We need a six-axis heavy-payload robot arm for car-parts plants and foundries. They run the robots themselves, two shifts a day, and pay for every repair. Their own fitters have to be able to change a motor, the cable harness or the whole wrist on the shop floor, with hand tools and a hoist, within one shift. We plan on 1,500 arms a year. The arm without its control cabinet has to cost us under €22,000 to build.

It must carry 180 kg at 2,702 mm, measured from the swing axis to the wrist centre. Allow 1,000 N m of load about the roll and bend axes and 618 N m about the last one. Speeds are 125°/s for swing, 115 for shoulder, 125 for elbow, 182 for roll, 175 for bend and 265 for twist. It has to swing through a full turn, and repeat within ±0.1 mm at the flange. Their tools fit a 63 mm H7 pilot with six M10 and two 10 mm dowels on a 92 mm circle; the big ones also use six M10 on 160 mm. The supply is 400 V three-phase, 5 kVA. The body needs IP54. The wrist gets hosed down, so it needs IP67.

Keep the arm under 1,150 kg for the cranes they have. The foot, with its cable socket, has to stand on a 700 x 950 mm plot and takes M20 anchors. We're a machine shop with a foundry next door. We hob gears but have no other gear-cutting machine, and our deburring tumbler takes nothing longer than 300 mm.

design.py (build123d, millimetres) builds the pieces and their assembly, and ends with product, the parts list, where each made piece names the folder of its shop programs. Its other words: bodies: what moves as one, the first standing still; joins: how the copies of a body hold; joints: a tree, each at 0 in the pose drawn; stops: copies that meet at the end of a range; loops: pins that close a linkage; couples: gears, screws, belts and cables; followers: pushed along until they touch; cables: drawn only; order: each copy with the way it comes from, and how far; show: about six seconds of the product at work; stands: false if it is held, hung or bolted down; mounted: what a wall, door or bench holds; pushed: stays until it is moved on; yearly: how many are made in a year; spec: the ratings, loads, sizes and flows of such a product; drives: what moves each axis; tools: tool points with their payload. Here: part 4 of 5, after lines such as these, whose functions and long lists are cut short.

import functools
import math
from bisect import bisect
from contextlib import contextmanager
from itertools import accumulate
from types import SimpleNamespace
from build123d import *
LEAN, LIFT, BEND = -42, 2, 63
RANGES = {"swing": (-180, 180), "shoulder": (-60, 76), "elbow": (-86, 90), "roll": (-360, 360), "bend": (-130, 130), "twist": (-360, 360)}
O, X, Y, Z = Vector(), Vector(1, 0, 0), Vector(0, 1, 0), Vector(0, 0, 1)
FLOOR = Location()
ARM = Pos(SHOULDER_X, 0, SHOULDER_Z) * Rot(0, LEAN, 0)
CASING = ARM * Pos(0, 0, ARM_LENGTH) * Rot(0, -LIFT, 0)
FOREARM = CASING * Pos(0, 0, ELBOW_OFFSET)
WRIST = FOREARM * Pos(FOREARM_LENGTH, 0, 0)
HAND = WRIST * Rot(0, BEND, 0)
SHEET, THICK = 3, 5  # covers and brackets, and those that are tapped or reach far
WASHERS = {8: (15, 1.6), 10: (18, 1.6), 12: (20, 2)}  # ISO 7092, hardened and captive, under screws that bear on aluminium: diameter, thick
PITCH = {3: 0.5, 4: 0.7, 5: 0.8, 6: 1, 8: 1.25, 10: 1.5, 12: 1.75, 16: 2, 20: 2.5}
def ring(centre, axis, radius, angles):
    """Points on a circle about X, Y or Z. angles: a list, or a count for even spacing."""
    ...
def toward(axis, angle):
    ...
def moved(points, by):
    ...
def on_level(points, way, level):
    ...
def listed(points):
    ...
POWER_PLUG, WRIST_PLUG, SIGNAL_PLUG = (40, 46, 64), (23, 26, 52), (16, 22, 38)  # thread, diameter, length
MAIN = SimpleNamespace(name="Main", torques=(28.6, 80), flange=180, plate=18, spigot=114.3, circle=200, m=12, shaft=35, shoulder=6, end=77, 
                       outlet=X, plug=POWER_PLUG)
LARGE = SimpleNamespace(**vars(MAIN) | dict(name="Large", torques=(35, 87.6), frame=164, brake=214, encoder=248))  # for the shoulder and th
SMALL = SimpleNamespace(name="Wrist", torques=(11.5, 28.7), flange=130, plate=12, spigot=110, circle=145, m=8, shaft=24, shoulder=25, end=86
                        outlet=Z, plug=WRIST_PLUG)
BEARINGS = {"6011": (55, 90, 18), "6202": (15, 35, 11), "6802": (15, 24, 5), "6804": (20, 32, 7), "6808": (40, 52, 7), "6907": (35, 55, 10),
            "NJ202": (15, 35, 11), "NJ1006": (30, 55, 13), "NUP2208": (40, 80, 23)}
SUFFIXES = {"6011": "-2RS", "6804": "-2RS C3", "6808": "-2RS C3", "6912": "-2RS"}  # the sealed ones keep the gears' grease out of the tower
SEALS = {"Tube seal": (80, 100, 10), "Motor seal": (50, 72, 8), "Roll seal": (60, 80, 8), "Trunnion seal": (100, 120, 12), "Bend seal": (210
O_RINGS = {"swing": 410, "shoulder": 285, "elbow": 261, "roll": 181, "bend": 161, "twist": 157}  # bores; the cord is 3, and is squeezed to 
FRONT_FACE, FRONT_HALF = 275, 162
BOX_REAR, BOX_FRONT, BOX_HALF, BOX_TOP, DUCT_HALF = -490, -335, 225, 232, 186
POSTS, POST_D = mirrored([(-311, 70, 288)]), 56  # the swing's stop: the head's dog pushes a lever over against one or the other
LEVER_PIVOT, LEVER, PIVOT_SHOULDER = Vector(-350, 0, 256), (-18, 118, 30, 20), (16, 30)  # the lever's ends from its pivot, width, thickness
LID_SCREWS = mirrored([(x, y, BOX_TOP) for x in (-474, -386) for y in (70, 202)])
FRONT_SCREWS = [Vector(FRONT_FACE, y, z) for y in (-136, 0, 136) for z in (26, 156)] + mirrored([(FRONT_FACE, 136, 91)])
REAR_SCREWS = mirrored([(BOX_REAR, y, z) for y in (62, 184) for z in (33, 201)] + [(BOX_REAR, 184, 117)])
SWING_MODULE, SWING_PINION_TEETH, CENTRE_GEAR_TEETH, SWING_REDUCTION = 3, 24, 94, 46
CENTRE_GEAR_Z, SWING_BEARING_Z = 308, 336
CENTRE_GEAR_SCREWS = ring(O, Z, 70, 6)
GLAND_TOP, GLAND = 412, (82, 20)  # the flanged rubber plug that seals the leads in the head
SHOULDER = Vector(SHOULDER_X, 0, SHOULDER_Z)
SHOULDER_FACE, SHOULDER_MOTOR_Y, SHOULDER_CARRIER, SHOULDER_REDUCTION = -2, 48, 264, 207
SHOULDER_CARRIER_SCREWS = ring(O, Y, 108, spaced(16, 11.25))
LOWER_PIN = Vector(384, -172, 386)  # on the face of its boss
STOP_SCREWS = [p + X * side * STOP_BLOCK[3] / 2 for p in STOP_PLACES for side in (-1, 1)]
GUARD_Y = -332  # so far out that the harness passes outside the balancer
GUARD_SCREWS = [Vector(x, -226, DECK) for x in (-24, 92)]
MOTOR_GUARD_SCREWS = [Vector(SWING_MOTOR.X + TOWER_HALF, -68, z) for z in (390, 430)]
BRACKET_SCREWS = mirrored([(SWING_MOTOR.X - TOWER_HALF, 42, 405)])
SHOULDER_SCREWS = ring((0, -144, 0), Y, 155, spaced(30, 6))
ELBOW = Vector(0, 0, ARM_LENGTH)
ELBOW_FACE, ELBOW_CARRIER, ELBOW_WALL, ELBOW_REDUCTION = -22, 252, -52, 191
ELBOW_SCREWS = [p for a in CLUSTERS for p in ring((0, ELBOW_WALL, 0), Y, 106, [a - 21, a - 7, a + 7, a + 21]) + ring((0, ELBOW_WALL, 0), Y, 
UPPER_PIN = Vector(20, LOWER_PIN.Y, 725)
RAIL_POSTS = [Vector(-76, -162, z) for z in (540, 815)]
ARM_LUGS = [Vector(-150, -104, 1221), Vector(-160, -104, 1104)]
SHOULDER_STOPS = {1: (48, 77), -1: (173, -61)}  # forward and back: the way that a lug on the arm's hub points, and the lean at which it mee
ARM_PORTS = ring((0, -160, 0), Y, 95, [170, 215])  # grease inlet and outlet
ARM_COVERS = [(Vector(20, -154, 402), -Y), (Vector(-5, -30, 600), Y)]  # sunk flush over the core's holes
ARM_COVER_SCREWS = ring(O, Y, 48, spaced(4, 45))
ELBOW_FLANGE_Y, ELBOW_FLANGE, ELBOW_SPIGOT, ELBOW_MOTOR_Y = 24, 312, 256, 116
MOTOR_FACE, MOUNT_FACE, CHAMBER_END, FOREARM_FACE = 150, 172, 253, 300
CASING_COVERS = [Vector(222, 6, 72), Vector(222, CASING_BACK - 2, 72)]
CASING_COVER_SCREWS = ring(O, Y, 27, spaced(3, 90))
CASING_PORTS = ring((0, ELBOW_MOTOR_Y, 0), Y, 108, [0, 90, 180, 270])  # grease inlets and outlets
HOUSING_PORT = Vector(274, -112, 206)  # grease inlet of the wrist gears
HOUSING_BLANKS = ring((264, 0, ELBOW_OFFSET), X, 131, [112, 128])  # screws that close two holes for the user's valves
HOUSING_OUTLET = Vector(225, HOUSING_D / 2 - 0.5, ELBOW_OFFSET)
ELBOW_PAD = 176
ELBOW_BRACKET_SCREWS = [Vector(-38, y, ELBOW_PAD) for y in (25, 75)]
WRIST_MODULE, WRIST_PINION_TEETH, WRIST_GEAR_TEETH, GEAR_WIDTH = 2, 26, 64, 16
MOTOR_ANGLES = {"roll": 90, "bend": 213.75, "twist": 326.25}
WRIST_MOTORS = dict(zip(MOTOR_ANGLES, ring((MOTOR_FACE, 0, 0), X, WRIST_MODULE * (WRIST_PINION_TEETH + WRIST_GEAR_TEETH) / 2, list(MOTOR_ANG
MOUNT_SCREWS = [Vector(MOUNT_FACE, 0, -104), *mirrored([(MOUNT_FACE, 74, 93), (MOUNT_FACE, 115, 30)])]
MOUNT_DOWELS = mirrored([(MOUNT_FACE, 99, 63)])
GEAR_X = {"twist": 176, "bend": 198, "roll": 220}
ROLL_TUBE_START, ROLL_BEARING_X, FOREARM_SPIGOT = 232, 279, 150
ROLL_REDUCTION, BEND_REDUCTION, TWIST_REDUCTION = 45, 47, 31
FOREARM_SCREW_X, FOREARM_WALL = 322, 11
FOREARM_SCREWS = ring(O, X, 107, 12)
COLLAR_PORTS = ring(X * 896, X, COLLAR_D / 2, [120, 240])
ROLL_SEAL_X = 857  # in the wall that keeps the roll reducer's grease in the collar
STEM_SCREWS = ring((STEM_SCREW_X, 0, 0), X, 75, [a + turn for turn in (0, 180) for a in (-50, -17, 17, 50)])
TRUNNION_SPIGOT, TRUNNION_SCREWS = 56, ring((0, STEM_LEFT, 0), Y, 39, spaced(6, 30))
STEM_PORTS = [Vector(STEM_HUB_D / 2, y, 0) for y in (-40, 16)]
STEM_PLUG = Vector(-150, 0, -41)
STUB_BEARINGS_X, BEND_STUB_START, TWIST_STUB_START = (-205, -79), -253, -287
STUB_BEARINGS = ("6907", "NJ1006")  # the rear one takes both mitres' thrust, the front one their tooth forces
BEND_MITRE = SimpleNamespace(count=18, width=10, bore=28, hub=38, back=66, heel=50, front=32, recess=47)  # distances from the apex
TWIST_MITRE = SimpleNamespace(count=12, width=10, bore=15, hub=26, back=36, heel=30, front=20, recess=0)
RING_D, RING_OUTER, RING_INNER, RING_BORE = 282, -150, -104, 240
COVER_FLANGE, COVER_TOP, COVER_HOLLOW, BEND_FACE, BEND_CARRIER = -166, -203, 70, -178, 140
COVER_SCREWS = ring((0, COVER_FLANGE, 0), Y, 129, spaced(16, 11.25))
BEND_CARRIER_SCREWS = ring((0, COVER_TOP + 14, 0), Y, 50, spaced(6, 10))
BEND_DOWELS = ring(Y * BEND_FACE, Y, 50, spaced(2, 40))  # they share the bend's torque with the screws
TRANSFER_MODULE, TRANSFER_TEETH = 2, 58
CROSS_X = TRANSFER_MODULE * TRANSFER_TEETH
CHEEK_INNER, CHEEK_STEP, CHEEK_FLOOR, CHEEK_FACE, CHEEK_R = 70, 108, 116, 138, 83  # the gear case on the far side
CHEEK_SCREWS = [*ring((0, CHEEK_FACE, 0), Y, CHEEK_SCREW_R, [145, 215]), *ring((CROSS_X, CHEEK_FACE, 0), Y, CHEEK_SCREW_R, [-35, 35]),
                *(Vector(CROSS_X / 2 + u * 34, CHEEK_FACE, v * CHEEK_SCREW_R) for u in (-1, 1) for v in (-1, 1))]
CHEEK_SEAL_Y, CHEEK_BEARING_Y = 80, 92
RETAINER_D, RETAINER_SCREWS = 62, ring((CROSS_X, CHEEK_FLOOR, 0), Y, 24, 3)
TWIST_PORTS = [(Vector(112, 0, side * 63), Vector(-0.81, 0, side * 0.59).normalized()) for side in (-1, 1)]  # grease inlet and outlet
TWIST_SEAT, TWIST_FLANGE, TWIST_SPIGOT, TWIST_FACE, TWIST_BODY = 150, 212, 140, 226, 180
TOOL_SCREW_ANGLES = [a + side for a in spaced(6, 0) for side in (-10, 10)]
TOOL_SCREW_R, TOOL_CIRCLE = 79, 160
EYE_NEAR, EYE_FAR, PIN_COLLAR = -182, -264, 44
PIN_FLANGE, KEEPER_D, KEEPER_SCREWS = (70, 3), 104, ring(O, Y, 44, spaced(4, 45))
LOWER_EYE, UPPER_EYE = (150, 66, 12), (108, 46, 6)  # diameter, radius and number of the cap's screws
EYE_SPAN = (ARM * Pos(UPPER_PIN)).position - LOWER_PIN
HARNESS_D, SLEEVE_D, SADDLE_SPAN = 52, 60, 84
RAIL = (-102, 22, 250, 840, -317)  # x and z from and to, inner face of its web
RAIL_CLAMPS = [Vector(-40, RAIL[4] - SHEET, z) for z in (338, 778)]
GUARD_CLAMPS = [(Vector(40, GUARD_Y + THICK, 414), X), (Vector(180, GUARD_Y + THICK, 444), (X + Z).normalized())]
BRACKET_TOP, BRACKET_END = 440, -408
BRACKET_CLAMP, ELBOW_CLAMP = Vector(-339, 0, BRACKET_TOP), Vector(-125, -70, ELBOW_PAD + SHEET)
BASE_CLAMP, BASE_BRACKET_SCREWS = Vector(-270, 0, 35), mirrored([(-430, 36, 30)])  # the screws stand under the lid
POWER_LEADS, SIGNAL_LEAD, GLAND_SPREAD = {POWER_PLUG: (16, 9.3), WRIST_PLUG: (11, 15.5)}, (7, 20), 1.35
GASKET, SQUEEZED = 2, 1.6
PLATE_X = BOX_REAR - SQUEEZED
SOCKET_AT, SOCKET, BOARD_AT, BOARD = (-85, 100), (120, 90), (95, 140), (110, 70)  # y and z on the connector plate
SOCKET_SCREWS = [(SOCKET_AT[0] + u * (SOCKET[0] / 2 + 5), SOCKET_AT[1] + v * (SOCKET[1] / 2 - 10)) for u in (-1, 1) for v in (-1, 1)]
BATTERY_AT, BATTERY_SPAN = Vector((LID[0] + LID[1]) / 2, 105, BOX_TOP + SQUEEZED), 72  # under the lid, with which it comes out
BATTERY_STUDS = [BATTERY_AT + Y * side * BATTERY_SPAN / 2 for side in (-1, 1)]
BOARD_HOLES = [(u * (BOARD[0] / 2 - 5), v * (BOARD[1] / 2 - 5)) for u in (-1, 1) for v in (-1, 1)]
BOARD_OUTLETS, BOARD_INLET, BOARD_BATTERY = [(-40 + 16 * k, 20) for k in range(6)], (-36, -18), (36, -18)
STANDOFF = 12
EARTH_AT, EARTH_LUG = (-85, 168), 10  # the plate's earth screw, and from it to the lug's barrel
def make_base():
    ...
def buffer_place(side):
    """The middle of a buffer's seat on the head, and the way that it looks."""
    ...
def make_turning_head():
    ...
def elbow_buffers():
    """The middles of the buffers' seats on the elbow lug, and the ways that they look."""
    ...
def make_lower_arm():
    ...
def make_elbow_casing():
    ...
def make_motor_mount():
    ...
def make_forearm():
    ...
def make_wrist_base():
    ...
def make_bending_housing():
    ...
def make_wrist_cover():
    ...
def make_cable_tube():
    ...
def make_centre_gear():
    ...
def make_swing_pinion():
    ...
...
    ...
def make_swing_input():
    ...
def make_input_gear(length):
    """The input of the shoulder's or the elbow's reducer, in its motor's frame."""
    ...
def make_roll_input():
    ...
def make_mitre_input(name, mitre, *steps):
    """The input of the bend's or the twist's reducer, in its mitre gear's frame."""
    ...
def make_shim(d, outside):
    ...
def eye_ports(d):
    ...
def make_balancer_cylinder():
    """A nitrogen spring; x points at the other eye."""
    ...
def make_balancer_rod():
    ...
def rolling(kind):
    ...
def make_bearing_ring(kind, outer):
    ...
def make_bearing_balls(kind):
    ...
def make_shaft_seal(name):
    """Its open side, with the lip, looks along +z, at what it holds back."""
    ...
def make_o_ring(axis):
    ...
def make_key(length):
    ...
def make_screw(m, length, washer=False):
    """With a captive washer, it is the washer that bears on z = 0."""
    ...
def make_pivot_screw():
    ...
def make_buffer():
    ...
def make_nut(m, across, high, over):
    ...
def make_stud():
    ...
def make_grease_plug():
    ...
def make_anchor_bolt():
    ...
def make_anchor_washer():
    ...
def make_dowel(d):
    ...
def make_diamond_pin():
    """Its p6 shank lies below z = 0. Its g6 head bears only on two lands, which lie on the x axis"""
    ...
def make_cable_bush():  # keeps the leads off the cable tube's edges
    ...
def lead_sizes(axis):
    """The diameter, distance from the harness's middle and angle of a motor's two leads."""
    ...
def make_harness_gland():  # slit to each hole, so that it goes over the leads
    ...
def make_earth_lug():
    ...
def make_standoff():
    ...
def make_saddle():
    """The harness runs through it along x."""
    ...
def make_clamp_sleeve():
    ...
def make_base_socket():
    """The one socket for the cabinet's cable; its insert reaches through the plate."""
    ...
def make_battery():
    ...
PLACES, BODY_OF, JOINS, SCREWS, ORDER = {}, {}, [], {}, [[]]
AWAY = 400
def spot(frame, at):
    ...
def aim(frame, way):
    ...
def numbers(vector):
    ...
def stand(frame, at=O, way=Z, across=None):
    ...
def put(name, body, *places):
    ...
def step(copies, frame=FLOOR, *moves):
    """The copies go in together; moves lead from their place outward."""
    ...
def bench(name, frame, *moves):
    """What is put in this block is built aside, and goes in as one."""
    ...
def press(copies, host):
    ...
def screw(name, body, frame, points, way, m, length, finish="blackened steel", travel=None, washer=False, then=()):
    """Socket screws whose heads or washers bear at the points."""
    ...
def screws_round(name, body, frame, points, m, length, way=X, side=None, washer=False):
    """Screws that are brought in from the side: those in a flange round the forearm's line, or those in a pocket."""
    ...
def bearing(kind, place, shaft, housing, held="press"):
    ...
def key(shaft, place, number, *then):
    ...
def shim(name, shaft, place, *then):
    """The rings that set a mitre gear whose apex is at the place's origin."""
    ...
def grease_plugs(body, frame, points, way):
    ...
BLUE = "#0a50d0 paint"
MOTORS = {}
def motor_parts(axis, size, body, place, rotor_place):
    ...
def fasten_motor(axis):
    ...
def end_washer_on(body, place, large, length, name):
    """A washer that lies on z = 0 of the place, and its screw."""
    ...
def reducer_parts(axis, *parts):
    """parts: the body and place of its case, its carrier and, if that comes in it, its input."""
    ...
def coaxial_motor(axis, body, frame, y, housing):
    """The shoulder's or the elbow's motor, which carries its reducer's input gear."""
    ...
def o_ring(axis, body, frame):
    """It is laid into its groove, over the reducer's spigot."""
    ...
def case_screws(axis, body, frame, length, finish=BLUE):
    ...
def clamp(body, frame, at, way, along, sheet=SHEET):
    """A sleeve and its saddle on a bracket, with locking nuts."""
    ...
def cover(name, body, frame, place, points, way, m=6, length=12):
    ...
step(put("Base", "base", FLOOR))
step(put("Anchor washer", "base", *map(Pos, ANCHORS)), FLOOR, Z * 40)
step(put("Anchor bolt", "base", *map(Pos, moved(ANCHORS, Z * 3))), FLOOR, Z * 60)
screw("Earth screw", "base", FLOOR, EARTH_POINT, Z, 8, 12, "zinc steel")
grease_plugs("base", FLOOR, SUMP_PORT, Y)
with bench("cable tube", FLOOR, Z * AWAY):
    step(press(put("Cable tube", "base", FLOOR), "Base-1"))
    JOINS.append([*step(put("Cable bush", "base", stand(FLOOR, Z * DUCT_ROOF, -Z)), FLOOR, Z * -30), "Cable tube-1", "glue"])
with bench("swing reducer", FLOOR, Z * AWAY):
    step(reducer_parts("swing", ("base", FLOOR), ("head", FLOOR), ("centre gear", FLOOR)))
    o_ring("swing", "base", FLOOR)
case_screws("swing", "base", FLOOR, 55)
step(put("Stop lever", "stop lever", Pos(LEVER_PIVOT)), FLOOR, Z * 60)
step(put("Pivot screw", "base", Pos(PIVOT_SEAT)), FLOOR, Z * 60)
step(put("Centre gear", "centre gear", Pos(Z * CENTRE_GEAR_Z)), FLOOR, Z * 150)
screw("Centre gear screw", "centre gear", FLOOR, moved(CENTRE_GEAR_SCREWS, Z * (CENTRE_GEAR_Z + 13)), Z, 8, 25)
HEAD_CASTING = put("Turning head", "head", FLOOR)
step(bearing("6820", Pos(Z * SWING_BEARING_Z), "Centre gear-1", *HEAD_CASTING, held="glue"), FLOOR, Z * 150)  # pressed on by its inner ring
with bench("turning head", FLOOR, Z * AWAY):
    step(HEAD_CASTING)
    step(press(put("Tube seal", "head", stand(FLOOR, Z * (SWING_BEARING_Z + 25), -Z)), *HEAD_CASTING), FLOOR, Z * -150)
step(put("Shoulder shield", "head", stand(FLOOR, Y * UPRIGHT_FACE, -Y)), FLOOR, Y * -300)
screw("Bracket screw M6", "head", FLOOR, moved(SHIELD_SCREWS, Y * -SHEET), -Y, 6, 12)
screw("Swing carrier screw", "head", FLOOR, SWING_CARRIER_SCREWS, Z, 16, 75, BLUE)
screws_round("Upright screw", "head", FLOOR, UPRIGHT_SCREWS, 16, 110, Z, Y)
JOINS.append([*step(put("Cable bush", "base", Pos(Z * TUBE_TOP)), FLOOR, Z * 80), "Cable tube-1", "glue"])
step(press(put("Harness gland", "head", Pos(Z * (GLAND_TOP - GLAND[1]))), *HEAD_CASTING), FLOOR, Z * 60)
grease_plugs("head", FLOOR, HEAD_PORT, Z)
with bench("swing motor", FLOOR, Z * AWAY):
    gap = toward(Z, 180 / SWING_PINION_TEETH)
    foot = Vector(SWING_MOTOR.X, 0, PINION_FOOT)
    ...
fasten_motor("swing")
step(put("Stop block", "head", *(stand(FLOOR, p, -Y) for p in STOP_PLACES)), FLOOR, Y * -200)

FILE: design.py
screw("Stop screw", "head", FLOOR, moved(STOP_SCREWS, Y * -STOP_GRIP), -Y, 8, 20, "zinc steel")
for at, way in map(buffer_place, SHOULDER_STOPS):
    step(put("Buffer", "head", stand(FLOOR, at, way, Y.cross(way).normalized())), FLOOR, way * 30)

# ---- Axis 2
UPRIGHT = Pos(SHOULDER)
with bench("shoulder reducer", FLOOR, Y * -AWAY):
    step(reducer_parts("shoulder", ("arm", ARM), ("head", UPRIGHT)))
    o_ring("shoulder", "arm", ARM)
screw("Shoulder carrier screw", "head", UPRIGHT, moved(SHOULDER_CARRIER_SCREWS, Y * (SHOULDER_MOTOR_Y - 17)), Y, 16, 60)
coaxial_motor("shoulder", "head", UPRIGHT, SHOULDER_MOTOR_Y, "Turning head-1")
with bench("lower arm", FLOOR, Y * -AWAY):
    step(put("Lower arm", "arm", ARM))
    for at, way in ARM_COVERS:
        cover("Arm core cover", "arm", ARM, stand(ARM, at, way), moved(ARM_COVER_SCREWS, at), way)
    for at, way in elbow_buffers():
        step(put("Buffer", "arm", stand(ARM, at, way, Y.cross(way).normalized())), ARM, way * 30)
    grease_plugs("arm", ARM, ARM_PORTS, -Y)
    screw("Blanking screw M8", "arm", ARM, ARM_LUGS, -Y, 8, 16, BLUE)
screw("Shoulder screw", "arm", ARM, SHOULDER_SCREWS, -Y, 12, 120, BLUE)

# ---- Axis 3
with bench("elbow casing", FLOOR, Y * AWAY):
    step(put("Elbow casing", "casing", CASING))
    with bench("elbow reducer", FLOOR, Y * -AWAY):
        step(reducer_parts("elbow", ("casing", CASING), ("arm", ARM * Pos(ELBOW))))
        o_ring("elbow", "casing", CASING)
    case_screws("elbow", "casing", CASING, 40, "blackened steel")
    for at, way in zip(CASING_COVERS, (-Y, Y)):
        cover("Casing core cover", "casing", CASING, stand(CASING, at + Y * SHEET * (way.Y > 0), -Y), moved(CASING_COVER_SCREWS, at), way, 5, 10)
    grease_plugs("casing", CASING, [*CASING_PORTS, HOUSING_OUTLET], Y)
    grease_plugs("casing", CASING, HOUSING_PORT, X)
    screw("Blanking screw M6", "casing", CASING, HOUSING_BLANKS, X, 6, 10, BLUE)
screw("Elbow screw", "arm", ARM, moved(ELBOW_SCREWS, ELBOW), -Y, 12, 50, BLUE, 200)
coaxial_motor("elbow", "casing", CASING, ELBOW_MOTOR_Y, "Elbow casing-1")

# ---- Forearm, axis 4 and the three shafts
ALONG = stand(FOREARM, O, X)
along = lambda x: ALONG * Pos(0, 0, x)
with bench("roll tube", FOREARM, X * AWAY):
    step(put("Roll tube", "roll tube", ALONG))
    step(bearing("6912", along(ROLL_BEARING_X), "Roll tube-1", "Elbow casing-1"), FOREARM, X * -100)
    key("Roll tube-1", ALONG, 0)
step(press(put("Roll gear", "roll tube", ALONG), "Roll tube-1"), FOREARM, X * -AWAY)
step(put("Forearm", "casing", FOREARM), FOREARM, X * 700)
step(press(put("Roll seal", "casing", along(ROLL_SEAL_X)), "Forearm-1"), FOREARM, X * 100)
key("Roll tube-1", ALONG, 1, X * 10, Z * 100)
screws_round("Forearm screw", "casing", FOREARM, moved(FOREARM_SCREWS, X * FOREARM_SCREW_X), 12, 40, washer=True)
for port in COLLAR_PORTS:
    grease_plugs("casing", FOREARM, port, (port - X * port.X).normalized())
with bench("roll reducer", FOREARM, X * AWAY):
    step(reducer_parts("roll", ("casing", FOREARM), ("wrist", FOREARM), ("roll tube", ALONG)))
    o_ring("roll", "casing", FOREARM)
press(["Roll reducer input-1"], "Roll tube-1")
case_screws("roll", "casing", FOREARM, 50)
with bench("bend tube", FOREARM, X * -1000):
    step(put("Bend tube", "bend tube", ALONG))
    step(bearing("6808", along(ROLL_TUBE_START), "Bend tube-1", "Roll tube-1"), FOREARM, X * -100)
    key("Bend tube-1", ALONG, 0)
    step(press(put("Bend gear", "bend tube", ALONG), "Bend tube-1"), FOREARM, X * -100)
with bench("twist shaft", FOREARM, X * -1000):
    step(put("Twist shaft", "twist shaft", ALONG))
    step(bearing("6804", along(GEAR_X["bend"]), "Twist shaft-1", "Bend tube-1"), FOREARM, X * -100)
    key("Twist shaft-1", ALONG, 0)
    step(press(put("Twist gear", "twist shaft", ALONG), "Twist shaft-1"), FOREARM, X * -100)
    MOUNT = put("Motor mount", "casing", FOREARM)
    step(bearing("6804", along(MOUNT_FACE - 7), "Twist shaft-1", *MOUNT), FOREARM, X * -100)
step(press(put("Mount dowel", "casing", *(stand(FOREARM, p + X * 13, -X) for p in MOUNT_DOWELS)), "Elbow casing-1"), FOREARM, X * -100)
step(MOUNT, FOREARM, X * -AWAY)
screw("Mount screw", "casing", FOREARM, moved(MOUNT_SCREWS, X * -10), -X, 10, 30, washer=True)

# ---- Wrist. Each gear is turned so that it meshes with the one before
STUBS = stand(WRIST, O, X)
AXLE_ANGLE = BEND + 180 / TWIST_MITRE.count
CROSS_ANGLE = 180 + 180 / TRANSFER_TEETH - AXLE_ANGLE
CROSS = X * CROSS_X
BEND_INPUT = stand(WRIST, O, Y, toward(Y, 180 / BEND_MITRE.count))
TWIST_INPUT = stand(HAND, CROSS, -X, toward(X, CROSS_ANGLE + 180 / TWIST_MITRE.count))


def transfer_shaft(body, at, angle):
    """A transfer shaft's place, its name, and the kind, place and side of its two bearings: the one behind the mitre gear has rollers."""
    place = stand(HAND, at, Y, toward(Y, angle))
    return place, put("Transfer shaft", body, place)[0], [("NJ202", place * Pos(0, 0, TWIST_MITRE.back), -1), ("6202", place * Pos(0, 0, CHEEK_FLOOR - 11), 1)]


with bench("wrist", WRIST, X * AWAY):
    step(put("Wrist base", "wrist", WRIST))
    bend_stub, twist_stub = put("Bend stub", "bend tube", STUBS)[0], put("Twist stub", "twist shaft", STUBS)[0]
    with bench("bend mitre", WRIST, X * 47, Y * -200):
        step(press(put("Bend mitre", "bend tube", STUBS), bend_stub))
        step(bearing("NJ202", STUBS * Pos(0, 0, -BEND_MITRE.recess), twist_stub, "Bend mitre-1"), WRIST, X * 60)
    with bench("bend stub", WRIST, X * -300):
        step([bend_stub])
        for kind, x, side in zip(STUB_BEARINGS, STUB_BEARINGS_X, (-1, 1)):
            step(bearing(kind, STUBS * Pos(0, 0, x), bend_stub, "Wrist base-1"), WRIST, X * side * 100)
        shim("Bend", bend_stub, STUBS)
        key(bend_stub, STUBS, 0)
    with bench("twist stub", WRIST, X * -300):
        step([twist_stub])
        step(bearing("6802", STUBS * Pos(0, 0, BEND_STUB_START), twist_stub, bend_stub), WRIST, X * -60)
    shim("Twist", twist_stub, STUBS, Z * 30, X * -200)
    key(twist_stub, STUBS, 0, X * 5, Z * 30, X * -200)
    step(press(put("Twist mitre", "twist shaft", STUBS), twist_stub), WRIST, X * 26, Y * -200)
    grease_plugs("wrist", WRIST, moved(STEM_PORTS, X * -0.5), X)
    grease_plugs("wrist", WRIST, STEM_PLUG + Z * 0.5, -Z)
    with bench("bending housing", HAND, X * AWAY):
        step(put("Bending housing", "hand", HAND))
        cross_place, cross_shaft, seats = transfer_shaft("cross shaft", CROSS, CROSS_ANGLE)
        step(press(put("Twist mitre", "cross shaft", stand(cross_place, O, -Z)), cross_shaft), HAND, Y * -8, X * 150)
        with bench("cross shaft", HAND, Y * 200):
            step([cross_shaft])
            for kind, place, side in seats:
                step(bearing(kind, place, cross_shaft, "Bending housing-1"), HAND, Y * side * 60)
            shim("Twist", cross_shaft, stand(cross_place, O, -Z))
            key(cross_shaft, cross_place, 0)
            key(cross_shaft, cross_place, 1)
        step(put("Bearing retainer", "hand", stand(HAND, CROSS + Y * (CHEEK_FLOOR + SHEET), -Y)), HAND, Y * 60)
        screw("Retainer screw", "hand", HAND, moved(RETAINER_SCREWS, Y * SHEET), Y, 4, 10)
        for port in TWIST_PORTS:
            grease_plugs("hand", HAND, *port)
        with bench("twist reducer", HAND, X * 200):
            step(reducer_parts("twist", ("hand", HAND), ("flange", HAND), ("twist input", TWIST_INPUT)))
            shim("Twist", "Twist reducer input-1", TWIST_INPUT)
            key("Twist reducer input-1", TWIST_INPUT, 0, X * 6, Z * 40)
            step(press(put("Twist mitre", "twist input", TWIST_INPUT), "Twist reducer input-1"), HAND, X * -60)
            o_ring("twist", "hand", HAND)
        case_screws("twist", "hand", HAND, 25)
        step(put("Tool flange", "flange", stand(HAND, O, X)), HAND, X * 60)
        screw("Tool flange screw", "flange", HAND, ring(X * (TWIST_FACE + 11), X, TOOL_SCREW_R, TOOL_SCREW_ANGLES), X, 10, 25)
    with bench("trunnion", HAND, Y * 200):
        step(put("Trunnion", "wrist", stand(WRIST, O, Y)))
        axle_place, axle_shaft, seats = transfer_shaft("axle shaft", O, AXLE_ANGLE)
        step([axle_shaft], HAND, Y * 150)
        for kind, place, side in seats:
            step(bearing(kind, place, axle_shaft, "Trunnion-1"), HAND, Y * side * 60)
        shim("Twist", axle_shaft, stand(axle_place, O, -Z))
        key(axle_shaft, axle_place, 0)
        key(axle_shaft, axle_place, 1)
        step(press(put("Twist mitre", "axle shaft", stand(axle_place, O, -Z)), axle_shaft), HAND, Y * -60)
    screw("Trunnion screw", "wrist", WRIST, moved(TRUNNION_SCREWS, Y * TRUNNION_GRIP), Y, 6, 50, travel=100)
    step(press(put("Trunnion seal", "hand", stand(HAND, Y * CHEEK_SEAL_Y, Y)), "Bending housing-1"), HAND, Y * 100)
    step(bearing("6820", stand(HAND, Y * CHEEK_BEARING_Y, Y), "Trunnion-1", "Bending housing-1"), HAND, Y * 100)
    for place, shaft in ((axle_place, axle_shaft), (cross_place, cross_shaft)):
        step(press(put("Transfer gear", BODY_OF[shaft], place), shaft), HAND, Y * 60)
    step(put("Gear gasket", "hand", stand(HAND, Y * (CHEEK_FACE + GASKET), -Y)), HAND, Y * 60)
    step(put("Gear cover", "hand", stand(HAND, Y * (CHEEK_FACE + SQUEEZED + SHEET), -Y)), HAND, Y * 60)  # over gears that are packed with grease by hand
    screw("Gasket screw", "hand", HAND, moved(CHEEK_SCREWS, Y * (SQUEEZED + SHEET)), Y, 6, 16, BLUE)
    with bench("bend reducer", WRIST, Y * -200):
        step(reducer_parts("bend", ("wrist", WRIST), ("hand", HAND), ("bend input", BEND_INPUT)))
        shim("Bend", "Bend reducer input-1", BEND_INPUT)
        key("Bend reducer input-1", BEND_INPUT, 0)
        step(press(put("Bend mitre", "bend input", BEND_INPUT), "Bend reducer input-1"), WRIST, Y * 60)
        o_ring("bend", "wrist", WRIST)
    case_screws("bend", "wrist", WRIST, 30, "blackened steel")
    step(press(put("Bend seal", "hand", stand(HAND, Y * (RING_INNER - 2 - SEALS["Bend seal"][2]), Y)), "Bending housing-1"), HAND, Y * -100)  # its lip looks outward, at the wash water
    with bench("wrist cover", HAND, Y * -100):  # its pins' lands lie along their circle: they clock it and take torque, and leave the centring to the carrier's spigot
        step(put("Wrist cover", "hand", HAND))
        step(press(put("Bend dowel", "hand", *(stand(HAND, p, Y, Y.cross(p).normalized()) for p in BEND_DOWELS)), "Wrist cover-1"), HAND, Y * 60)
    screw("Wrist cover screw", "hand", HAND, COVER_SCREWS, -Y, 8, 35, BLUE, washer=True)
    screw("Bend carrier screw", "hand", HAND, BEND_CARRIER_SCREWS, -Y, 12, 35, BLUE, washer=True)
    grease_plugs("hand", HAND, Y * (COVER_TOP + 3), -Y)
screws_round("Wrist base screw", "wrist", WRIST, STEM_SCREWS, 10, 35)

# ---- The wrist's motors go on last, so that the shafts turn freely while first the bend's spline and then the twist's finds its grooves
PINIONS = {}
for axis, centre in WRIST_MOTORS.items():
    gap = toward(X, MOTOR_ANGLES[axis] + 180 + 180 / WRIST_PINION_TEETH)
    seated, tip = centre + X * SMALL.shoulder, centre + X * (SMALL.shoulder + WRIST_PINION_LENGTH)
    with bench(f"{axis} motor", FOREARM, X * -AWAY):
        step(motor_parts(axis, SMALL, "casing", stand(FOREARM, centre, -X, Z), stand(FOREARM, centre, -X, gap)))
        place = stand(FOREARM, tip, -X, gap) if axis == "roll" else stand(FOREARM, seated, X, gap)
        PINIONS[axis] = step(put("Middle pinion" if axis == "bend" else "End pinion", f"{axis} rotor", place), FOREARM, X * 100)[0]
        end_washer_on(f"{axis} rotor", stand(FOREARM, tip, X), False, 20, "Wrist pinion screw")
    fasten_motor(axis)

# ---- Balancer
EYE_PINS = [("head", "Turning head-1", LOWER_PIN, "Lower", LOWER_EYE), ("arm", "Lower arm-1", spot(ARM, UPPER_PIN), "Upper", UPPER_EYE)]
EYES = [Plane(pin - Y * pin.Y, EYE_SPAN, EYE_SPAN.cross(Y)).location for _, _, pin, _, _ in EYE_PINS]
for (body, host, pin, _, _), frame in zip(EYE_PINS, (FLOOR, ARM)):
    step(press(put("Balancer pin", body, stand(FLOOR, pin, -Y)), host), FLOOR, Y * -200)
    at = LOWER_PIN if body == "head" else UPPER_PIN
    step(put("Pin keeper", body, stand(frame, at, -Y)), FLOOR, Y * -100)
    screw("Keeper screw", body, frame, moved(KEEPER_SCREWS, at - Y * SHEET), -Y, 6, 12, BLUE)
with bench("balancer", FLOOR, Y * -300):
    BALANCER = step(put("Balancer cylinder", "cylinder", EYES[0]) + put("Balancer rod", "piston", EYES[1]))
    for (*_, (d, _, _)), frame, part in zip(EYE_PINS, EYES, BALANCER):
        step(press(put("Eye seal", BODY_OF[part], stand(frame, Y * EYE_NEAR, -Y)), part), FLOOR, Y * 40)
        for port in eye_ports(d):
            grease_plugs(BODY_OF[part], frame, *port)
for number, ((body, _, pin, end, (_, radius, count)), frame, part) in enumerate(zip(EYE_PINS, EYES, BALANCER), 1):
    step(bearing("NUP2208", stand(FLOOR, pin - Y * PIN_COLLAR, -Y), f"Balancer pin-{number}", part), FLOOR, Y * -150)
    end_washer_on(body, stand(FLOOR, pin - Y * (PIN_COLLAR + 23), -Y), True, 25, "Pin screw")
    step(put(f"{end} eye cap", BODY_OF[part], stand(frame, Y * EYE_FAR, -Y)), FLOOR, Y * -100)
    screw("Eye cap screw", BODY_OF[part], frame, ring(Y * (EYE_FAR - CAP_FLANGE), Y, radius, count), -Y, 6, 16, BLUE)

# ---- Guards, harness brackets and the base's covers
step(put("Motor guard", "head", stand(FLOOR, Y * (MOTOR_GUARD_Y + SHEET), -Y)), FLOOR, X * 8 + Z * 40, Y * -AWAY)
screw("Bracket screw M8", "head", FLOOR, moved(MOTOR_GUARD_SCREWS, X * SHEET), X, 8, 12, travel=160, then=[Y * -AWAY])
with bench("rear bracket", FLOOR, X * -300):
    step(put("Rear bracket", "head", Pos(Z * (BRACKET_TOP - THICK))))
    clamp("head", FLOOR, BRACKET_CLAMP, Z, Y, THICK)
screw("Rear bracket screw", "head", FLOOR, moved(BRACKET_SCREWS, X * -THICK), -X, 8, 16)
with bench("harness guard", FLOOR, Y * -300):
    step(put("Harness guard", "head", stand(FLOOR, Y * (GUARD_Y + THICK), -Y)))
    for at, way in GUARD_CLAMPS:
        clamp("head", FLOOR, at, Y, way, THICK)
screw("Guard screw", "head", FLOOR, moved(GUARD_SCREWS, Z * THICK), Z, 8, 16, BLUE, 200)
step(put("Rail post", "arm", *(stand(ARM, p, -Y) for p in RAIL_POSTS)), FLOOR, Y * -300)
with bench("harness rail", FLOOR, Y * -200):
    step(put("Harness rail", "arm", stand(ARM, Y * RAIL[4], -Y)))
    for at in RAIL_CLAMPS:
        clamp("arm", ARM, at, -Y, Z)
screw("Rail screw", "arm", ARM, on_level(RAIL_POSTS, Y, RAIL[4] - SHEET), -Y, 10, 180)
with bench("elbow bracket", CASING, X * -300):
    step(put("Elbow bracket", "casing", CASING * Pos(Z * ELBOW_PAD)))
    clamp("casing", CASING, ELBOW_CLAMP, Z, Y)
screw("Bracket screw M8", "casing", CASING, moved(ELBOW_BRACKET_SCREWS, Z * SHEET), Z, 8, 12)
PLATE = stand(FLOOR, X * (PLATE_X - THICK), X)
BOARD_PLACE = PLATE * Pos(*BOARD_AT, STANDOFF)
with bench("base bracket", FLOOR, Z * 26, X * -AWAY):
    step(put("Base bracket", "base", Pos(Z * (BASE_CLAMP.Z - THICK))))
    clamp("base", FLOOR, BASE_CLAMP, Z, X, THICK)
screw("Base bracket screw", "base", FLOOR, moved(BASE_BRACKET_SCREWS, Z * THICK), Z, 6, 16, "zinc steel", 250)
step(put("Connector gasket", "base", stand(FLOOR, X * (BOX_REAR - GASKET), X)), FLOOR, X * -60)

with bench("connector plate", FLOOR, X * -AWAY):
    step(put("Connector plate", "base", PLATE))
    step(press(put("Standoff", "base", *(PLATE * Pos(BOARD_AT[0] + u, BOARD_AT[1] + v) for u, v in BOARD_HOLES)), "Connector plate-1"), PLATE, Z * -30)
    step(put("Encoder board", "base", BOARD_PLACE), PLATE, Z * 40)
    screw("Board screw", "base", BOARD_PLACE, [(u, v, 1.6) for u, v in BOARD_HOLES], Z, 3, 6, "zinc steel")
    step(put("Base socket", "base", stand(PLATE, Vector(SOCKET_AT), -Z)), PLATE, Z * -60)
    screw("Plate screw", "base", PLATE, [(*p, -5) for p in SOCKET_SCREWS], -Z, 4, 10, "zinc steel")
    step(put("Earth lug", "base", stand(PLATE, (*EARTH_AT, THICK), Z, -Y)), PLATE, Z * 30)
    screw("Lug screw", "base", PLATE, Vector(*EARTH_AT, THICK + 1), Z, 5, 6, "zinc steel")
screw("Gasket screw", "base", FLOOR, moved(REAR_SCREWS, X * -(SQUEEZED + THICK)), -X, 6, 16, BLUE)
step(put("Lid gasket", "base", Pos(Z * BOX_TOP)), FLOOR, Z * 40)
with bench("box lid", FLOOR, Z * 50, X * -300):
    step(put("Box lid", "base", Pos(Z * BATTERY_AT.Z)))
    step(press(put("Battery stud", "base", *(stand(FLOOR, p + Z * SHEET, -Z) for p in BATTERY_STUDS)), "Box lid-1"), FLOOR, Z * 30)
    step(put("Battery", "base", stand(FLOOR, BATTERY_AT, -Z, Y)), FLOOR, Z * -40)
    step(put("Battery nut", "base", *(stand(FLOOR, p - Z * 5, -Z) for p in BATTERY_STUDS)), FLOOR, Z * -30)
screw("Cover screw M6", "base", FLOOR, moved(LID_SCREWS, Z * (SQUEEZED + SHEET)), Z, 6, 12, BLUE)
step(put("Front gasket", "base", stand(FLOOR, X * FRONT_FACE, X)), FLOOR, X * 40)
cover("Front cover", "base", FLOOR, stand(FLOOR, X * (FRONT_FACE + SQUEEZED), X), moved(FRONT_SCREWS, X * SQUEEZED), X)


def placed(name, piece):
    return [place * piece for place in PLACES[name]]


def screws(name):
    return placed(name, make_screw(*SCREWS[name][:3]))


# ==== Cables: (body, frame, point, direction) along the harness, from the base's rear box to the elbow
LIFT_OFF = SLEEVE_D / 2
TRUNK = [*(("base", FLOOR, BASE_CLAMP + Vector(side * 44, 0, LIFT_OFF), X) for side in (-1, 1)), ("base", FLOOR, (-95, 0, 50), X), ("base", FLOOR, (0, 0, 145), Z),
         *(("head", FLOOR, (0, 0, z), Z) for z in (GLAND_TOP - GLAND[1], GLAND_TOP + 4)), ("head", FLOOR, (-14, 90, 500), (-0.35, 1, 0.1)), ("head", FLOOR, (-135, 178, 478), (-1, 0.2, -0.1)),
         *(("head", FLOOR, BRACKET_CLAMP + Vector(0, side * 40, LIFT_OFF), -Y) for side in (1, -1)), ("head", FLOOR, (-215, -238, 424), (1, -0.7, -0.2)),
         *(("head", FLOOR, at + Y * LIFT_OFF + way * side * 40, way) for at, way in GUARD_CLAMPS for side in (-1, 1)),
         ("head", FLOOR, (290, -352, 580), (0.25, -0.35, 1)), ("arm", ARM, (22, -378, 105), (-0.15, 0.1, 1)), *(("arm", ARM, at + Vector(0, -LIFT_OFF, side * 40), Z) for at in RAIL_CLAMPS for side in (-1, 1)),
         ("arm", ARM, (-20, -384, 1040), (0, -0.05, 1)), ("casing", CASING, (-72, -300, 120), (-0.35, 0.75, 0.75)), *(("casing", CASING, ELBOW_CLAMP + Vector(0, side * 40, LIFT_OFF), Y) for side in (-1, 1))]
IN_GLAND, WRAP_FROM = (4, 5), 6
# Where each motor's two leads leave the harness, and their way from there
BRANCHES = {
    "shoulder": (6, [("head", FLOOR, (20, 212, 580), (0.4, 0.3, 1))]),
    "swing": (10, [("head", FLOOR, (-100, -195, 490), (0, 0.5, 1)), ("head", FLOOR, (-205, -140, 584), (-1, 0, 0.5)), ("head", FLOOR, (-322, -76, 618), (-0.55, 1, 0.2))]),
    "elbow": (len(TRUNK) - 1, [("casing", CASING, (-190, 120, 190), (-0.6, 1, -0.6)), ("casing", CASING, (-250, 270, 80), (0, 0.4, -1))]),
    "roll": (len(TRUNK) - 1, [("casing", CASING, (-190, 50, 222), (-1, 0.2, 0.4)), ("casing", CASING, (-240, 14, 345), (0.25, -0.2, 1)), ("casing", CASING, (-156, 0, 418), (1, 0, 0.3))]),
    "bend": (len(TRUNK) - 1, [("casing", CASING, (-185, 36, 214), (-1, 0, 0.2)), ("casing", CASING, (-220, -36, 285), (0.4, -1, 0.6))]),
    "twist": (len(TRUNK) - 1, [("casing", CASING, (-165, 60, 226), (-0.6, 0.6, 0.6)), ("casing", CASING, (-146, 84, 282), (1, 0, 0.2))]),
}


def waypoint(body, frame, at, way):
    return [body, numbers(spot(frame, Vector(at))), numbers(aim(frame, Vector(way)).normalized())]


def strand(points, radius, angle):
    """The way of one cable that keeps its place in a bundle."""
    out, side, last = [], toward(X, angle), X
    for k, (body, at, way) in enumerate(waypoint(*p) for p in points):
        way = Vector(way)
        if last.cross(way).length > 1e-6:
            side = side.rotate(Axis(O, last.cross(way)), last.get_angle(way))
        out.append([body, numbers(Vector(at) + side * radius * (GLAND_SPREAD if k in IN_GLAND else 1)), numbers(last := way)])
    return out


def leads(number, axis):
    """A motor's power and brake cable from the base's socket, and its encoder cable from the board, which has a slack loop."""
    unit, (leaves, branch) = MOTORS[axis], BRANCHES[axis]
    starts = [[("base", PLATE, (SOCKET_AT[0] + 24 * (number % 3 - 1), SOCKET_AT[1] - 22 + 24 * (number // 3), 16), Z)],
              [("base", BOARD_PLACE, (*BOARD_OUTLETS[number], 8), Z), ("base", FLOOR, (-405, 75 + 16 * number, 100), -Z)]]
    finish = "light grey plastic" if axis == "swing" else "black rubber"
    for start, socket, plug, (d, *place) in zip(starts, sockets(unit.size), (unit.size.plug, SIGNAL_PLUG), lead_sizes(axis)):
        way = strand(TRUNK[:leaves + 1] + branch, *place)
        yield {"d": d, "finish": finish, "through": [*(waypoint(*p) for p in start), *way, waypoint(unit.body, unit.place, socket + unit.size.outlet * plug[2], -unit.size.outlet)]}


# ==== Masses and ratings of what is bought
def thread_list(points, way, m, depth, male=False, pitch=None):
    return [{"male": male, "d": m, "pitch": pitch or PITCH[m], "from": numbers(p), "to": numbers(p - way * depth)} for p in listed(points)]


def unit(name, grams, finish, material="steel", threads=()):
    return {"bought": name, "grams": grams, "finish": finish, "material": material, **({"threads": list(threads)} if threads else {})}


def plug_thread(plug, at=O, way=Z, male=False):
    return thread_list(at + way * 14, way, plug[0], 12, male, 1.5 if plug is POWER_PLUG else 1)


def motor_pieces(size, kilowatts, grams):
    name, title = size.name, f"AC servo motor 400 V {kilowatts} kW, 4000 rpm at most, with shaft seal, 24 V brake and absolute encoder"
    power, signal = (plug_thread(plug, at, size.outlet, True) for at, plug in zip(sockets(size), (size.plug, SIGNAL_PLUG)))
    return {f"{name} stator": unit(title, grams[0], "black paint"), f"{name} rotor": unit(title, grams[1], "steel", threads=thread_list(Z * -size.end, -Z, size.tap, 2.4 * size.tap)),
            f"{name} brake": unit(title, grams[2], "black paint", threads=power), f"{name} encoder": unit(title, grams[3], "black plastic", threads=signal)}


def screw_piece(m, length, washer, finish):
    if not washer:
        return {"bought": f"ISO4762 M{m}x{length}", "finish": finish}
    (d, t), thread = WASHERS[m], length - WASHERS[m][1]
    return unit(f"socket head screw M{m} x {length}, class 10.9, with captive hardened washer {d} x {t}", round(0.0062 * m * m * (length + 2.4 * m)), finish, threads=thread_list(O, Z, m, thread, True))


def balancer_piece(grams, d, *screws):
    ports = [thread for port in eye_ports(d) for thread in thread_list(*port, 10, 10, pitch=1)]
    return unit("nitrogen gas spring balancer, 30 kN open and 39 kN shut, stroke 250", grams, BLUE, threads=thread_list(ring(Y * EYE_FAR, Y, *screws), -Y, 6, 15) + ports)


REDUCTIONS = {"swing": SWING_REDUCTION, "shoulder": SHOULDER_REDUCTION, "elbow": ELBOW_REDUCTION, "roll": ROLL_REDUCTION, "bend": BEND_REDUCTION, "twist": TWIST_REDUCTION}


def reducer_pieces(axis):
    size, (_, out, points) = REDUCERS[axis], case_face(axis)
    title = f"cycloidal reducer {REDUCTIONS[axis]}:1 with output bearings"
    threads = ([] if size.bolts[2] else thread_list(points, out, size.bolts[1], 26), thread_list(*size.taps), thread_list(moved(CENTRE_GEAR_SCREWS, Z * CENTRE_GEAR_Z), Z, 8, 16) if axis == "swing" else [])
    return {**{f"{axis.capitalize()} reducer {part}": unit(title, grams, finish, threads=tapped_holes) for part, grams, finish, tapped_holes in zip(("case", "carrier", "input"), size.grams, (BLUE, BLUE, "steel"), threads)},
            f"{axis.capitalize()} O-ring": {"bought": f"ORING {O_RINGS[axis]}x3", "material": "rubber NBR", "finish": "black rubber"}}


def bearing_pieces(kind):
    d, outside, width = BEARINGS[kind]
    grams = 0.0042 * (outside**2 - d**2) * width
    title = f"{rolling(kind)[:-1]} bearing {kind}{SUFFIXES.get(kind, '')}, {d} x {outside} x {width}"
    return {f"Bearing {kind} {part}": unit(title, round(share * grams, 1), "ground steel", "bearing steel") for part, share in (("outer ring", 0.48), (rolling(kind), 0.17), ("inner ring", 0.35))}


def made(material, finish, *names):
    return {name: {"folder": name.lower().replace(" ", "_"), "material": material, "finish": finish} for name in names}


def hinge(name, on, moves, frame, at, axis, drawn=None):
    limits = {} if drawn is None else {"range": [end - drawn for end in RANGES[name]]}
    return {"name": name, "type": "hinge", "on": on, "moves": moves, "at": numbers(spot(frame, Vector(at))), "axis": numbers(aim(frame, axis)), **limits}


def spindle(name, on, frame, at, axis):
    return hinge(name, on, name, frame, at, axis)


def couple(follows, drive, ratio, follower, driver, **more):
    return {"follows": follows, "drive": drive, "ratio": ratio, "between": [follower, driver], **more}


def reduction(follows, axis, part):
    """An input that drives the carrier turns with its joint; the shoulder's and the elbow's turn against theirs."""
    return couple(follows, axis, REDUCTIONS[axis] * (1 if part == "carrier" else -1), f"{axis.capitalize()} reducer input-1", f"{axis.capitalize()} reducer {part}-1", unit=True)


POST_FROM_PIVOT = POSTS[1] - LEVER_PIVOT
LEVER_SWING = round(math.degrees(math.atan2(POST_FROM_PIVOT.Y, POST_FROM_PIVOT.X) - math.asin((POST_D + 2.2 + LEVER[2]) / 2 / math.hypot(POST_FROM_PIVOT.X, POST_FROM_PIVOT.Y))), 1)  # the post is wider at its foot
WRIST_RATIO, SWING_RATIO = WRIST_GEAR_TEETH / WRIST_PINION_TEETH, CENTRE_GEAR_TEETH / SWING_PINION_TEETH


def drive(axis, first_stage, speed, **more):
    """The gearing passes 85% of the motor's rated and peak torque."""
    motor, gain = MOTORS[axis], 0.85 * first_stage * REDUCTIONS[axis]
    rated, peak = motor.size.torques
    return {"joint": axis, "by": [motor.stator, motor.rotor], "rated": round(rated * gain), "peak": round(peak * gain), "speed": speed, "brake": True, **more}


if __name__ == "__main__":
    assembly = Compound(children=[
        *placed("Base", make_base()),  # Base
        *placed("Anchor washer", make_anchor_washer()),  # Anchor washer
        *placed("Anchor bolt", make_anchor_bolt()),  # Anchor bolt
        *screws("Earth screw"),  # Earth screw
        *placed("Grease plug", make_grease_plug()),  # Grease plug
        *placed("Stop lever", make_stop_lever()),  # Stop lever
        *placed("Pivot screw", make_pivot_screw()),  # Pivot screw
        *placed("Cable tube", make_cable_tube()),  # Cable tube
        *placed("Cable bush", make_cable_bush()),  # Cable bush
        *placed("Swing reducer case", make_reducer_case("swing")),  # Swing reducer case
        *placed("Swing reducer carrier", make_reducer_carrier("swing")),  # Swing reducer carrier
        *placed("Swing reducer input", make_swing_input()),  # Swing reducer input
        *placed("Swing O-ring", make_o_ring("swing")),  # Swing O-ring
        *screws("Swing case screw"),  # Swing case screw
        *placed("Centre gear", make_centre_gear()),  # Centre gear
        *screws("Centre gear screw"),  # Centre gear screw
        *placed("Turning head", make_turning_head()),  # Turning head
        *placed("Tube seal", make_shaft_seal("Tube seal")),  # Tube seal
        *placed("Bearing 6820 outer ring", make_bearing_ring("6820", outer=True)),  # Bearing 6820 outer ring
        *placed("Bearing 6820 balls", make_bearing_balls("6820")),  # Bearing 6820 balls
        *placed("Bearing 6820 inner ring", make_bearing_ring("6820", outer=False)),  # Bearing 6820 inner ring
        *screws("Swing carrier screw"),  # Swing carrier screw
        *screws("Upright screw"),  # Upright screw
        *placed("Harness gland", make_harness_gland()),  # Harness gland
        *placed("Main stator", make_stator(MAIN)),  # Main stator
        *placed("Main brake", make_brake(MAIN)),  # Main brake
        *placed("Main encoder", make_encoder(MAIN)),  # Main encoder
        *placed("Main rotor", make_rotor(MAIN)),  # Main rotor
        *placed("Swing pinion", make_swing_pinion()),  # Swing pinion
        *placed("Bearing 6011 outer ring", make_bearing_ring("6011", outer=True)),  # Bearing 6011 outer ring
        *placed("Bearing 6011 balls", make_bearing_balls("6011")),  # Bearing 6011 balls
        *placed("Bearing 6011 inner ring", make_bearing_ring("6011", outer=False)),  # Bearing 6011 inner ring
        *placed("Large end washer", make_large_end_washer()),  # Large end washer
        *screws("Swing pinion screw"),  # Swing pinion screw
        *screws("Main motor screw"),  # Main motor screw
        *placed("Power plug", make_plug(*POWER_PLUG)),  # Power plug
        *placed("Signal plug", make_plug(*SIGNAL_PLUG)),  # Signal plug
        *placed("Stop block", make_stop_block()),  # Stop block
        *screws("Stop screw"),  # Stop screw
        *placed("Buffer", make_buffer()),  # Buffer
        *placed("Shoulder shield", make_shoulder_shield()),  # Shoulder shield
        *screws("Bracket screw M6"),  # Bracket screw M6
        *placed("Shoulder reducer case", make_reducer_case("shoulder")),  # Shoulder reducer case
        *placed("Shoulder reducer carrier", make_reducer_carrier("shoulder")),  # Shoulder reducer carrier
        *placed("Shoulder O-ring", make_o_ring("shoulder")),  # Shoulder O-ring
        *screws("Shoulder carrier screw"),  # Shoulder carrier screw
        *placed("Motor seal", make_shaft_seal("Motor seal")),  # Motor seal
        *placed("Large stator", make_stator(LARGE)),  # Large stator
        *placed("Large brake", make_brake(LARGE)),  # Large brake
        *placed("Large encoder", make_encoder(LARGE)),  # Large encoder
        *placed("Large rotor", make_rotor(LARGE)),  # Large rotor
        *placed("Shoulder reducer input", make_input_gear(173)),  # Shoulder reducer input
        *screws("Input gear screw"),  # Input gear screw
        *placed("Lower arm", make_lower_arm()),  # Lower arm
        *placed("Arm core cover", make_arm_core_cover()),  # Arm core cover
        *screws("Cover screw M6"),  # Cover screw M6
        *screws("Blanking screw M8"),  # Blanking screw M8
        *screws("Shoulder screw"),  # Shoulder screw
        *placed("Elbow casing", make_elbow_casing()),  # Elbow casing
        *placed("Elbow reducer case", make_reducer_case("elbow")),  # Elbow reducer case
        *placed("Elbow reducer carrier", make_reducer_carrier("elbow")),  # Elbow reducer carrier
        *placed("Elbow O-ring", make_o_ring("elbow")),  # Elbow O-ring
        *screws("Elbow case screw"),  # Elbow case screw
        *placed("Casing core cover", make_casing_core_cover()),  # Casing core cover
        *screws("Cover screw M5"),  # Cover screw M5
        *screws("Blanking screw M6"),  # Blanking screw M6
        *screws("Elbow screw"),  # Elbow screw
        *placed("Elbow reducer input", make_input_gear(126)),  # Elbow reducer input
        *placed("Roll tube", make_roll_tube()),  # Roll tube
        *placed("Bearing 6912 outer ring", make_bearing_ring("6912", outer=True)),  # Bearing 6912 outer ring
        *placed("Bearing 6912 balls", make_bearing_balls("6912")),  # Bearing 6912 balls
        *placed("Bearing 6912 inner ring", make_bearing_ring("6912", outer=False)),  # Bearing 6912 inner ring
        *placed("Key 20", make_key(20)),  # Key 20
        *placed("Roll gear", make_roll_gear()),  # Roll gear
        *placed("Forearm", make_forearm()),  # Forearm
        *placed("Roll seal", make_shaft_seal("Roll seal")),  # Roll seal
        *screws("Forearm screw"),  # Forearm screw
        *placed("Roll reducer case", make_reducer_case("roll")),  # Roll reducer case
        *placed("Roll reducer carrier", make_reducer_carrier("roll")),  # Roll reducer carrier
        *placed("Roll reducer input", make_roll_input()),  # Roll reducer input
        *placed("Roll O-ring", make_o_ring("roll")),  # Roll O-ring
        *screws("Roll case screw"),  # Roll case screw
        *placed("Bend tube", make_bend_tube()),  # Bend tube
        *placed("Bearing 6808 outer ring", make_bearing_ring("6808", outer=True)),  # Bearing 6808 outer ring
        *placed("Bearing 6808 balls", make_bearing_balls("6808")),  # Bearing 6808 balls
        *placed("Bearing 6808 inner ring", make_bearing_ring("6808", outer=False)),  # Bearing 6808 inner ring
        *placed("Key 12", make_key(12)),  # Key 12
        *placed("Bend gear", make_bend_gear()),  # Bend gear
        *placed("Twist shaft", make_twist_shaft()),  # Twist shaft
        *placed("Bearing 6804 outer ring", make_bearing_ring("6804", outer=True)),  # Bearing 6804 outer ring
        *placed("Bearing 6804 balls", make_bearing_balls("6804")),  # Bearing 6804 balls
        *placed("Bearing 6804 inner ring", make_bearing_ring("6804", outer=False)),  # Bearing 6804 inner ring
        *placed("Twist gear", make_twist_gear()),  # Twist gear
        *placed("Mount dowel", make_dowel(8)),  # Mount dowel
        *placed("Motor mount", make_motor_mount()),  # Motor mount
        *screws("Mount screw"),  # Mount screw
        *placed("Wrist stator", make_stator(SMALL)),  # Wrist stator
        *placed("Wrist brake", make_brake(SMALL)),  # Wrist brake
        *placed("Wrist encoder", make_encoder(SMALL)),  # Wrist encoder
        *placed("Wrist rotor", make_rotor(SMALL)),  # Wrist rotor
        *placed("End pinion", make_end_pinion()),  # End pinion
        *placed("Small end washer", make_small_end_washer()),  # Small end washer
        *screws("Wrist pinion screw"),  # Wrist pinion screw
        *screws("Wrist motor screw"),  # Wrist motor screw
        *placed("Wrist power plug", make_plug(*WRIST_PLUG)),  # Wrist power plug
        *placed("Middle pinion", make_middle_pinion()),  # Middle pinion
        *placed("Wrist base", make_wrist_base()),  # Wrist base
        *placed("Bend stub", make_bend_stub()),  # Bend stub
        *placed("Twist stub", make_twist_stub()),  # Twist stub
        *placed("Bend mitre", make_bend_mitre()),  # Bend mitre
        *placed("Bend shim", make_shim(28, 40)),  # Bend shim
        *placed("Twist shim", make_shim(15, 21)),  # Twist shim
        *placed("Bearing NJ202 outer ring", make_bearing_ring("NJ202", outer=True)),  # Bearing NJ202 outer ring
        *placed("Bearing NJ202 rollers", make_bearing_balls("NJ202")),  # Bearing NJ202 rollers
        *placed("Bearing NJ202 inner ring", make_bearing_ring("NJ202", outer=False)),  # Bearing NJ202 inner ring
        *placed("Bearing 6907 outer ring", make_bearing_ring("6907", outer=True)),  # Bearing 6907 outer ring
        *placed("Bearing 6907 balls", make_bearing_balls("6907")),  # Bearing 6907 balls
        *placed("Bearing 6907 inner ring", make_bearing_ring("6907", outer=False)),  # Bearing 6907 inner ring
        *placed("Bearing 6202 outer ring", make_bearing_ring("6202", outer=True)),  # Bearing 6202 outer ring
        *placed("Bearing 6202 balls", make_bearing_balls("6202")),  # Bearing 6202 balls
        *placed("Bearing 6202 inner ring", make_bearing_ring("6202", outer=False)),  # Bearing 6202 inner ring
        *placed("Bearing NJ1006 outer ring", make_bearing_ring("NJ1006", outer=True)),  # Bearing NJ1006 outer ring
        *placed("Bearing NJ1006 rollers", make_bearing_balls("NJ1006")),  # Bearing NJ1006 rollers
        *placed("Bearing NJ1006 inner ring", make_bearing_ring("NJ1006", outer=False)),  # Bearing NJ1006 inner ring
        *placed("Key 16", make_key(16)),  # Key 16
        *placed("Bearing 6802 outer ring", make_bearing_ring("6802", outer=True)),  # Bearing 6802 outer ring
        *placed("Bearing 6802 balls", make_bearing_balls("6802")),  # Bearing 6802 balls
        *placed("Bearing 6802 inner ring", make_bearing_ring("6802", outer=False)),  # Bearing 6802 inner ring
        *placed("Twist mitre", make_twist_mitre()),  # Twist mitre
        *placed("Bending housing", make_bending_housing()),  # Bending housing
        *placed("Transfer shaft", make_transfer_shaft()),  # Transfer shaft
        *placed("Bearing retainer", make_bearing_retainer()),  # Bearing retainer
        *screws("Retainer screw"),  # Retainer screw
        *placed("Twist reducer case", make_reducer_case("twist")),  # Twist reducer case
        *placed("Twist reducer carrier", make_reducer_carrier("twist")),  # Twist reducer carrier
        *placed("Twist reducer input", make_mitre_input("Twist reducer input", TWIST_MITRE, -84, (21, -54), (41, -47.5), (21, -TWIST_MITRE.back))),  # Twist reducer input
        *placed("Twist O-ring", make_o_ring("twist")),  # Twist O-ring
        *screws("Twist case screw"),  # Twist case screw
        *placed("Tool flange", make_tool_flange()),  # Tool flange
        *screws("Tool flange screw"),  # Tool flange screw
        *placed("Trunnion", make_trunnion()),  # Trunnion
        *screws("Trunnion screw"),  # Trunnion screw
        *placed("Trunnion seal", make_shaft_seal("Trunnion seal")),  # Trunnion seal
        *placed("Transfer gear", make_transfer_gear()),  # Transfer gear
        *placed("Gear gasket", make_gear_gasket()),  # Gear gasket
        *placed("Gear cover", make_gear_cover()),  # Gear cover
        *screws("Gasket screw"),  # Gasket screw
        *placed("Bend reducer case", make_reducer_case("bend")),  # Bend reducer case
        *placed("Bend reducer carrier", make_reducer_carrier("bend")),  # Bend reducer carrier
        *placed("Bend reducer input", make_mitre_input("Bend reducer input", BEND_MITRE, -170, (36, -BEND_MITRE.back))),  # Bend reducer input
        *placed("Bend O-ring", make_o_ring("bend")),  # Bend O-ring
        *screws("Bend case screw"),  # Bend case screw
        *placed("Bend seal", make_shaft_seal("Bend seal")),  # Bend seal
        *placed("Bend dowel", make_diamond_pin()),  # Bend dowel

        *placed("Wrist cover", make_wrist_cover()),  # Wrist cover
        *screws("Wrist cover screw"),  # Wrist cover screw
        *screws("Bend carrier screw"),  # Bend carrier screw
        *screws("Wrist base screw"),  # Wrist base screw
        *placed("Balancer pin", make_balancer_pin()),  # Balancer pin
        *placed("Pin keeper", make_pin_keeper()),  # Pin keeper
        *screws("Keeper screw"),  # Keeper screw
        *placed("Eye seal", make_shaft_seal("Eye seal")),  # Eye seal
        *placed("Balancer cylinder", make_balancer_cylinder()),  # Balancer cylinder
        *placed("Balancer rod", make_balancer_rod()),  # Balancer rod
        *placed("Bearing NUP2208 outer ring", make_bearing_ring("NUP2208", outer=True)),  # Bearing NUP2208 outer ring
        *placed("Bearing NUP2208 rollers", make_bearing_balls("NUP2208")),  # Bearing NUP2208 rollers
        *placed("Bearing NUP2208 inner ring", make_bearing_ring("NUP2208", outer=False)),  # Bearing NUP2208 inner ring
        *screws("Pin screw"),  # Pin screw
        *placed("Lower eye cap", make_lower_eye_cap()),  # Lower eye cap
        *screws("Eye cap screw"),  # Eye cap screw
        *placed("Upper eye cap", make_upper_eye_cap()),  # Upper eye cap
        *placed("Motor guard", make_motor_guard()),  # Motor guard
        *screws("Bracket screw M8"),  # Bracket screw M8
        *placed("Rear bracket", make_rear_bracket()),  # Rear bracket
        *placed("Clamp sleeve", make_clamp_sleeve()),  # Clamp sleeve
        *placed("Saddle", make_saddle()),  # Saddle
        *screws("Long saddle screw"),  # Long saddle screw
        *placed("Saddle nut", make_nut(6, 10, 5.2, 7)),  # Saddle nut
        *screws("Rear bracket screw"),  # Rear bracket screw
        *placed("Harness guard", make_harness_guard()),  # Harness guard
        *screws("Guard screw"),  # Guard screw
        *screws("Saddle screw"),  # Saddle screw
        *placed("Rail post", make_rail_post()),  # Rail post
        *placed("Harness rail", make_harness_rail()),  # Harness rail
        *screws("Rail screw"),  # Rail screw
        *placed("Elbow bracket", make_elbow_bracket()),  # Elbow bracket
        *placed("Connector gasket", make_connector_gasket()),  # Connector gasket
        *placed("Connector plate", make_connector_plate()),  # Connector plate
        *placed("Standoff", make_standoff()),  # Standoff
        *placed("Encoder board", make_encoder_board()),  # Encoder board
        *screws("Board screw"),  # Board screw
        *placed("Battery", make_battery()),  # Battery
        *placed("Battery stud", make_stud()),  # Battery stud
        *placed("Battery nut", make_nut(4, 7, 3.2, 5)),  # Battery nut
        *screws("Plate screw"),  # Plate screw
        *placed("Base socket", make_base_socket()),  # Base socket
        *placed("Earth lug", make_earth_lug()),  # Earth lug
        *screws("Lug screw"),  # Lug screw
        *placed("Base bracket", make_base_bracket()),  # Base bracket
        *screws("Base bracket screw"),  # Base bracket screw
        *placed("Lid gasket", make_lid_gasket()),  # Lid gasket
        *placed("Box lid", make_box_lid()),  # Box lid
        *placed("Front gasket", make_front_gasket()),  # Front gasket
        *placed("Front cover", make_front_cover()),  # Front cover
    ])

product = {
    "name": "Six-axis heavy-payload robot arm",
    "yearly": 1500,
    "pieces": {
        **made("ductile iron", BLUE, "Base", "Turning head", "Lower arm", "Elbow casing", "Wrist base"),
        **made("aluminium A356", BLUE, "Motor mount", "Forearm", "Bending housing", "Wrist cover"),
        **made("case-hardening steel 16MnCr5", "steel", "Centre gear", "Swing pinion", "End pinion", "Middle pinion", "Roll gear", "Bend gear", "Twist gear", "Transfer gear", "Bend mitre", "Twist mitre"),
        **made("alloy steel 42CrMo4", "steel", "Roll tube", "Bend tube", "Twist shaft", "Bend stub", "Twist stub", "Transfer shaft", "Balancer pin"),
        **made("steel C45", "steel", "Cable tube", "Trunnion"),
        **made("steel C45", "blackened steel", "Large end washer", "Small end washer", "Rail post"),
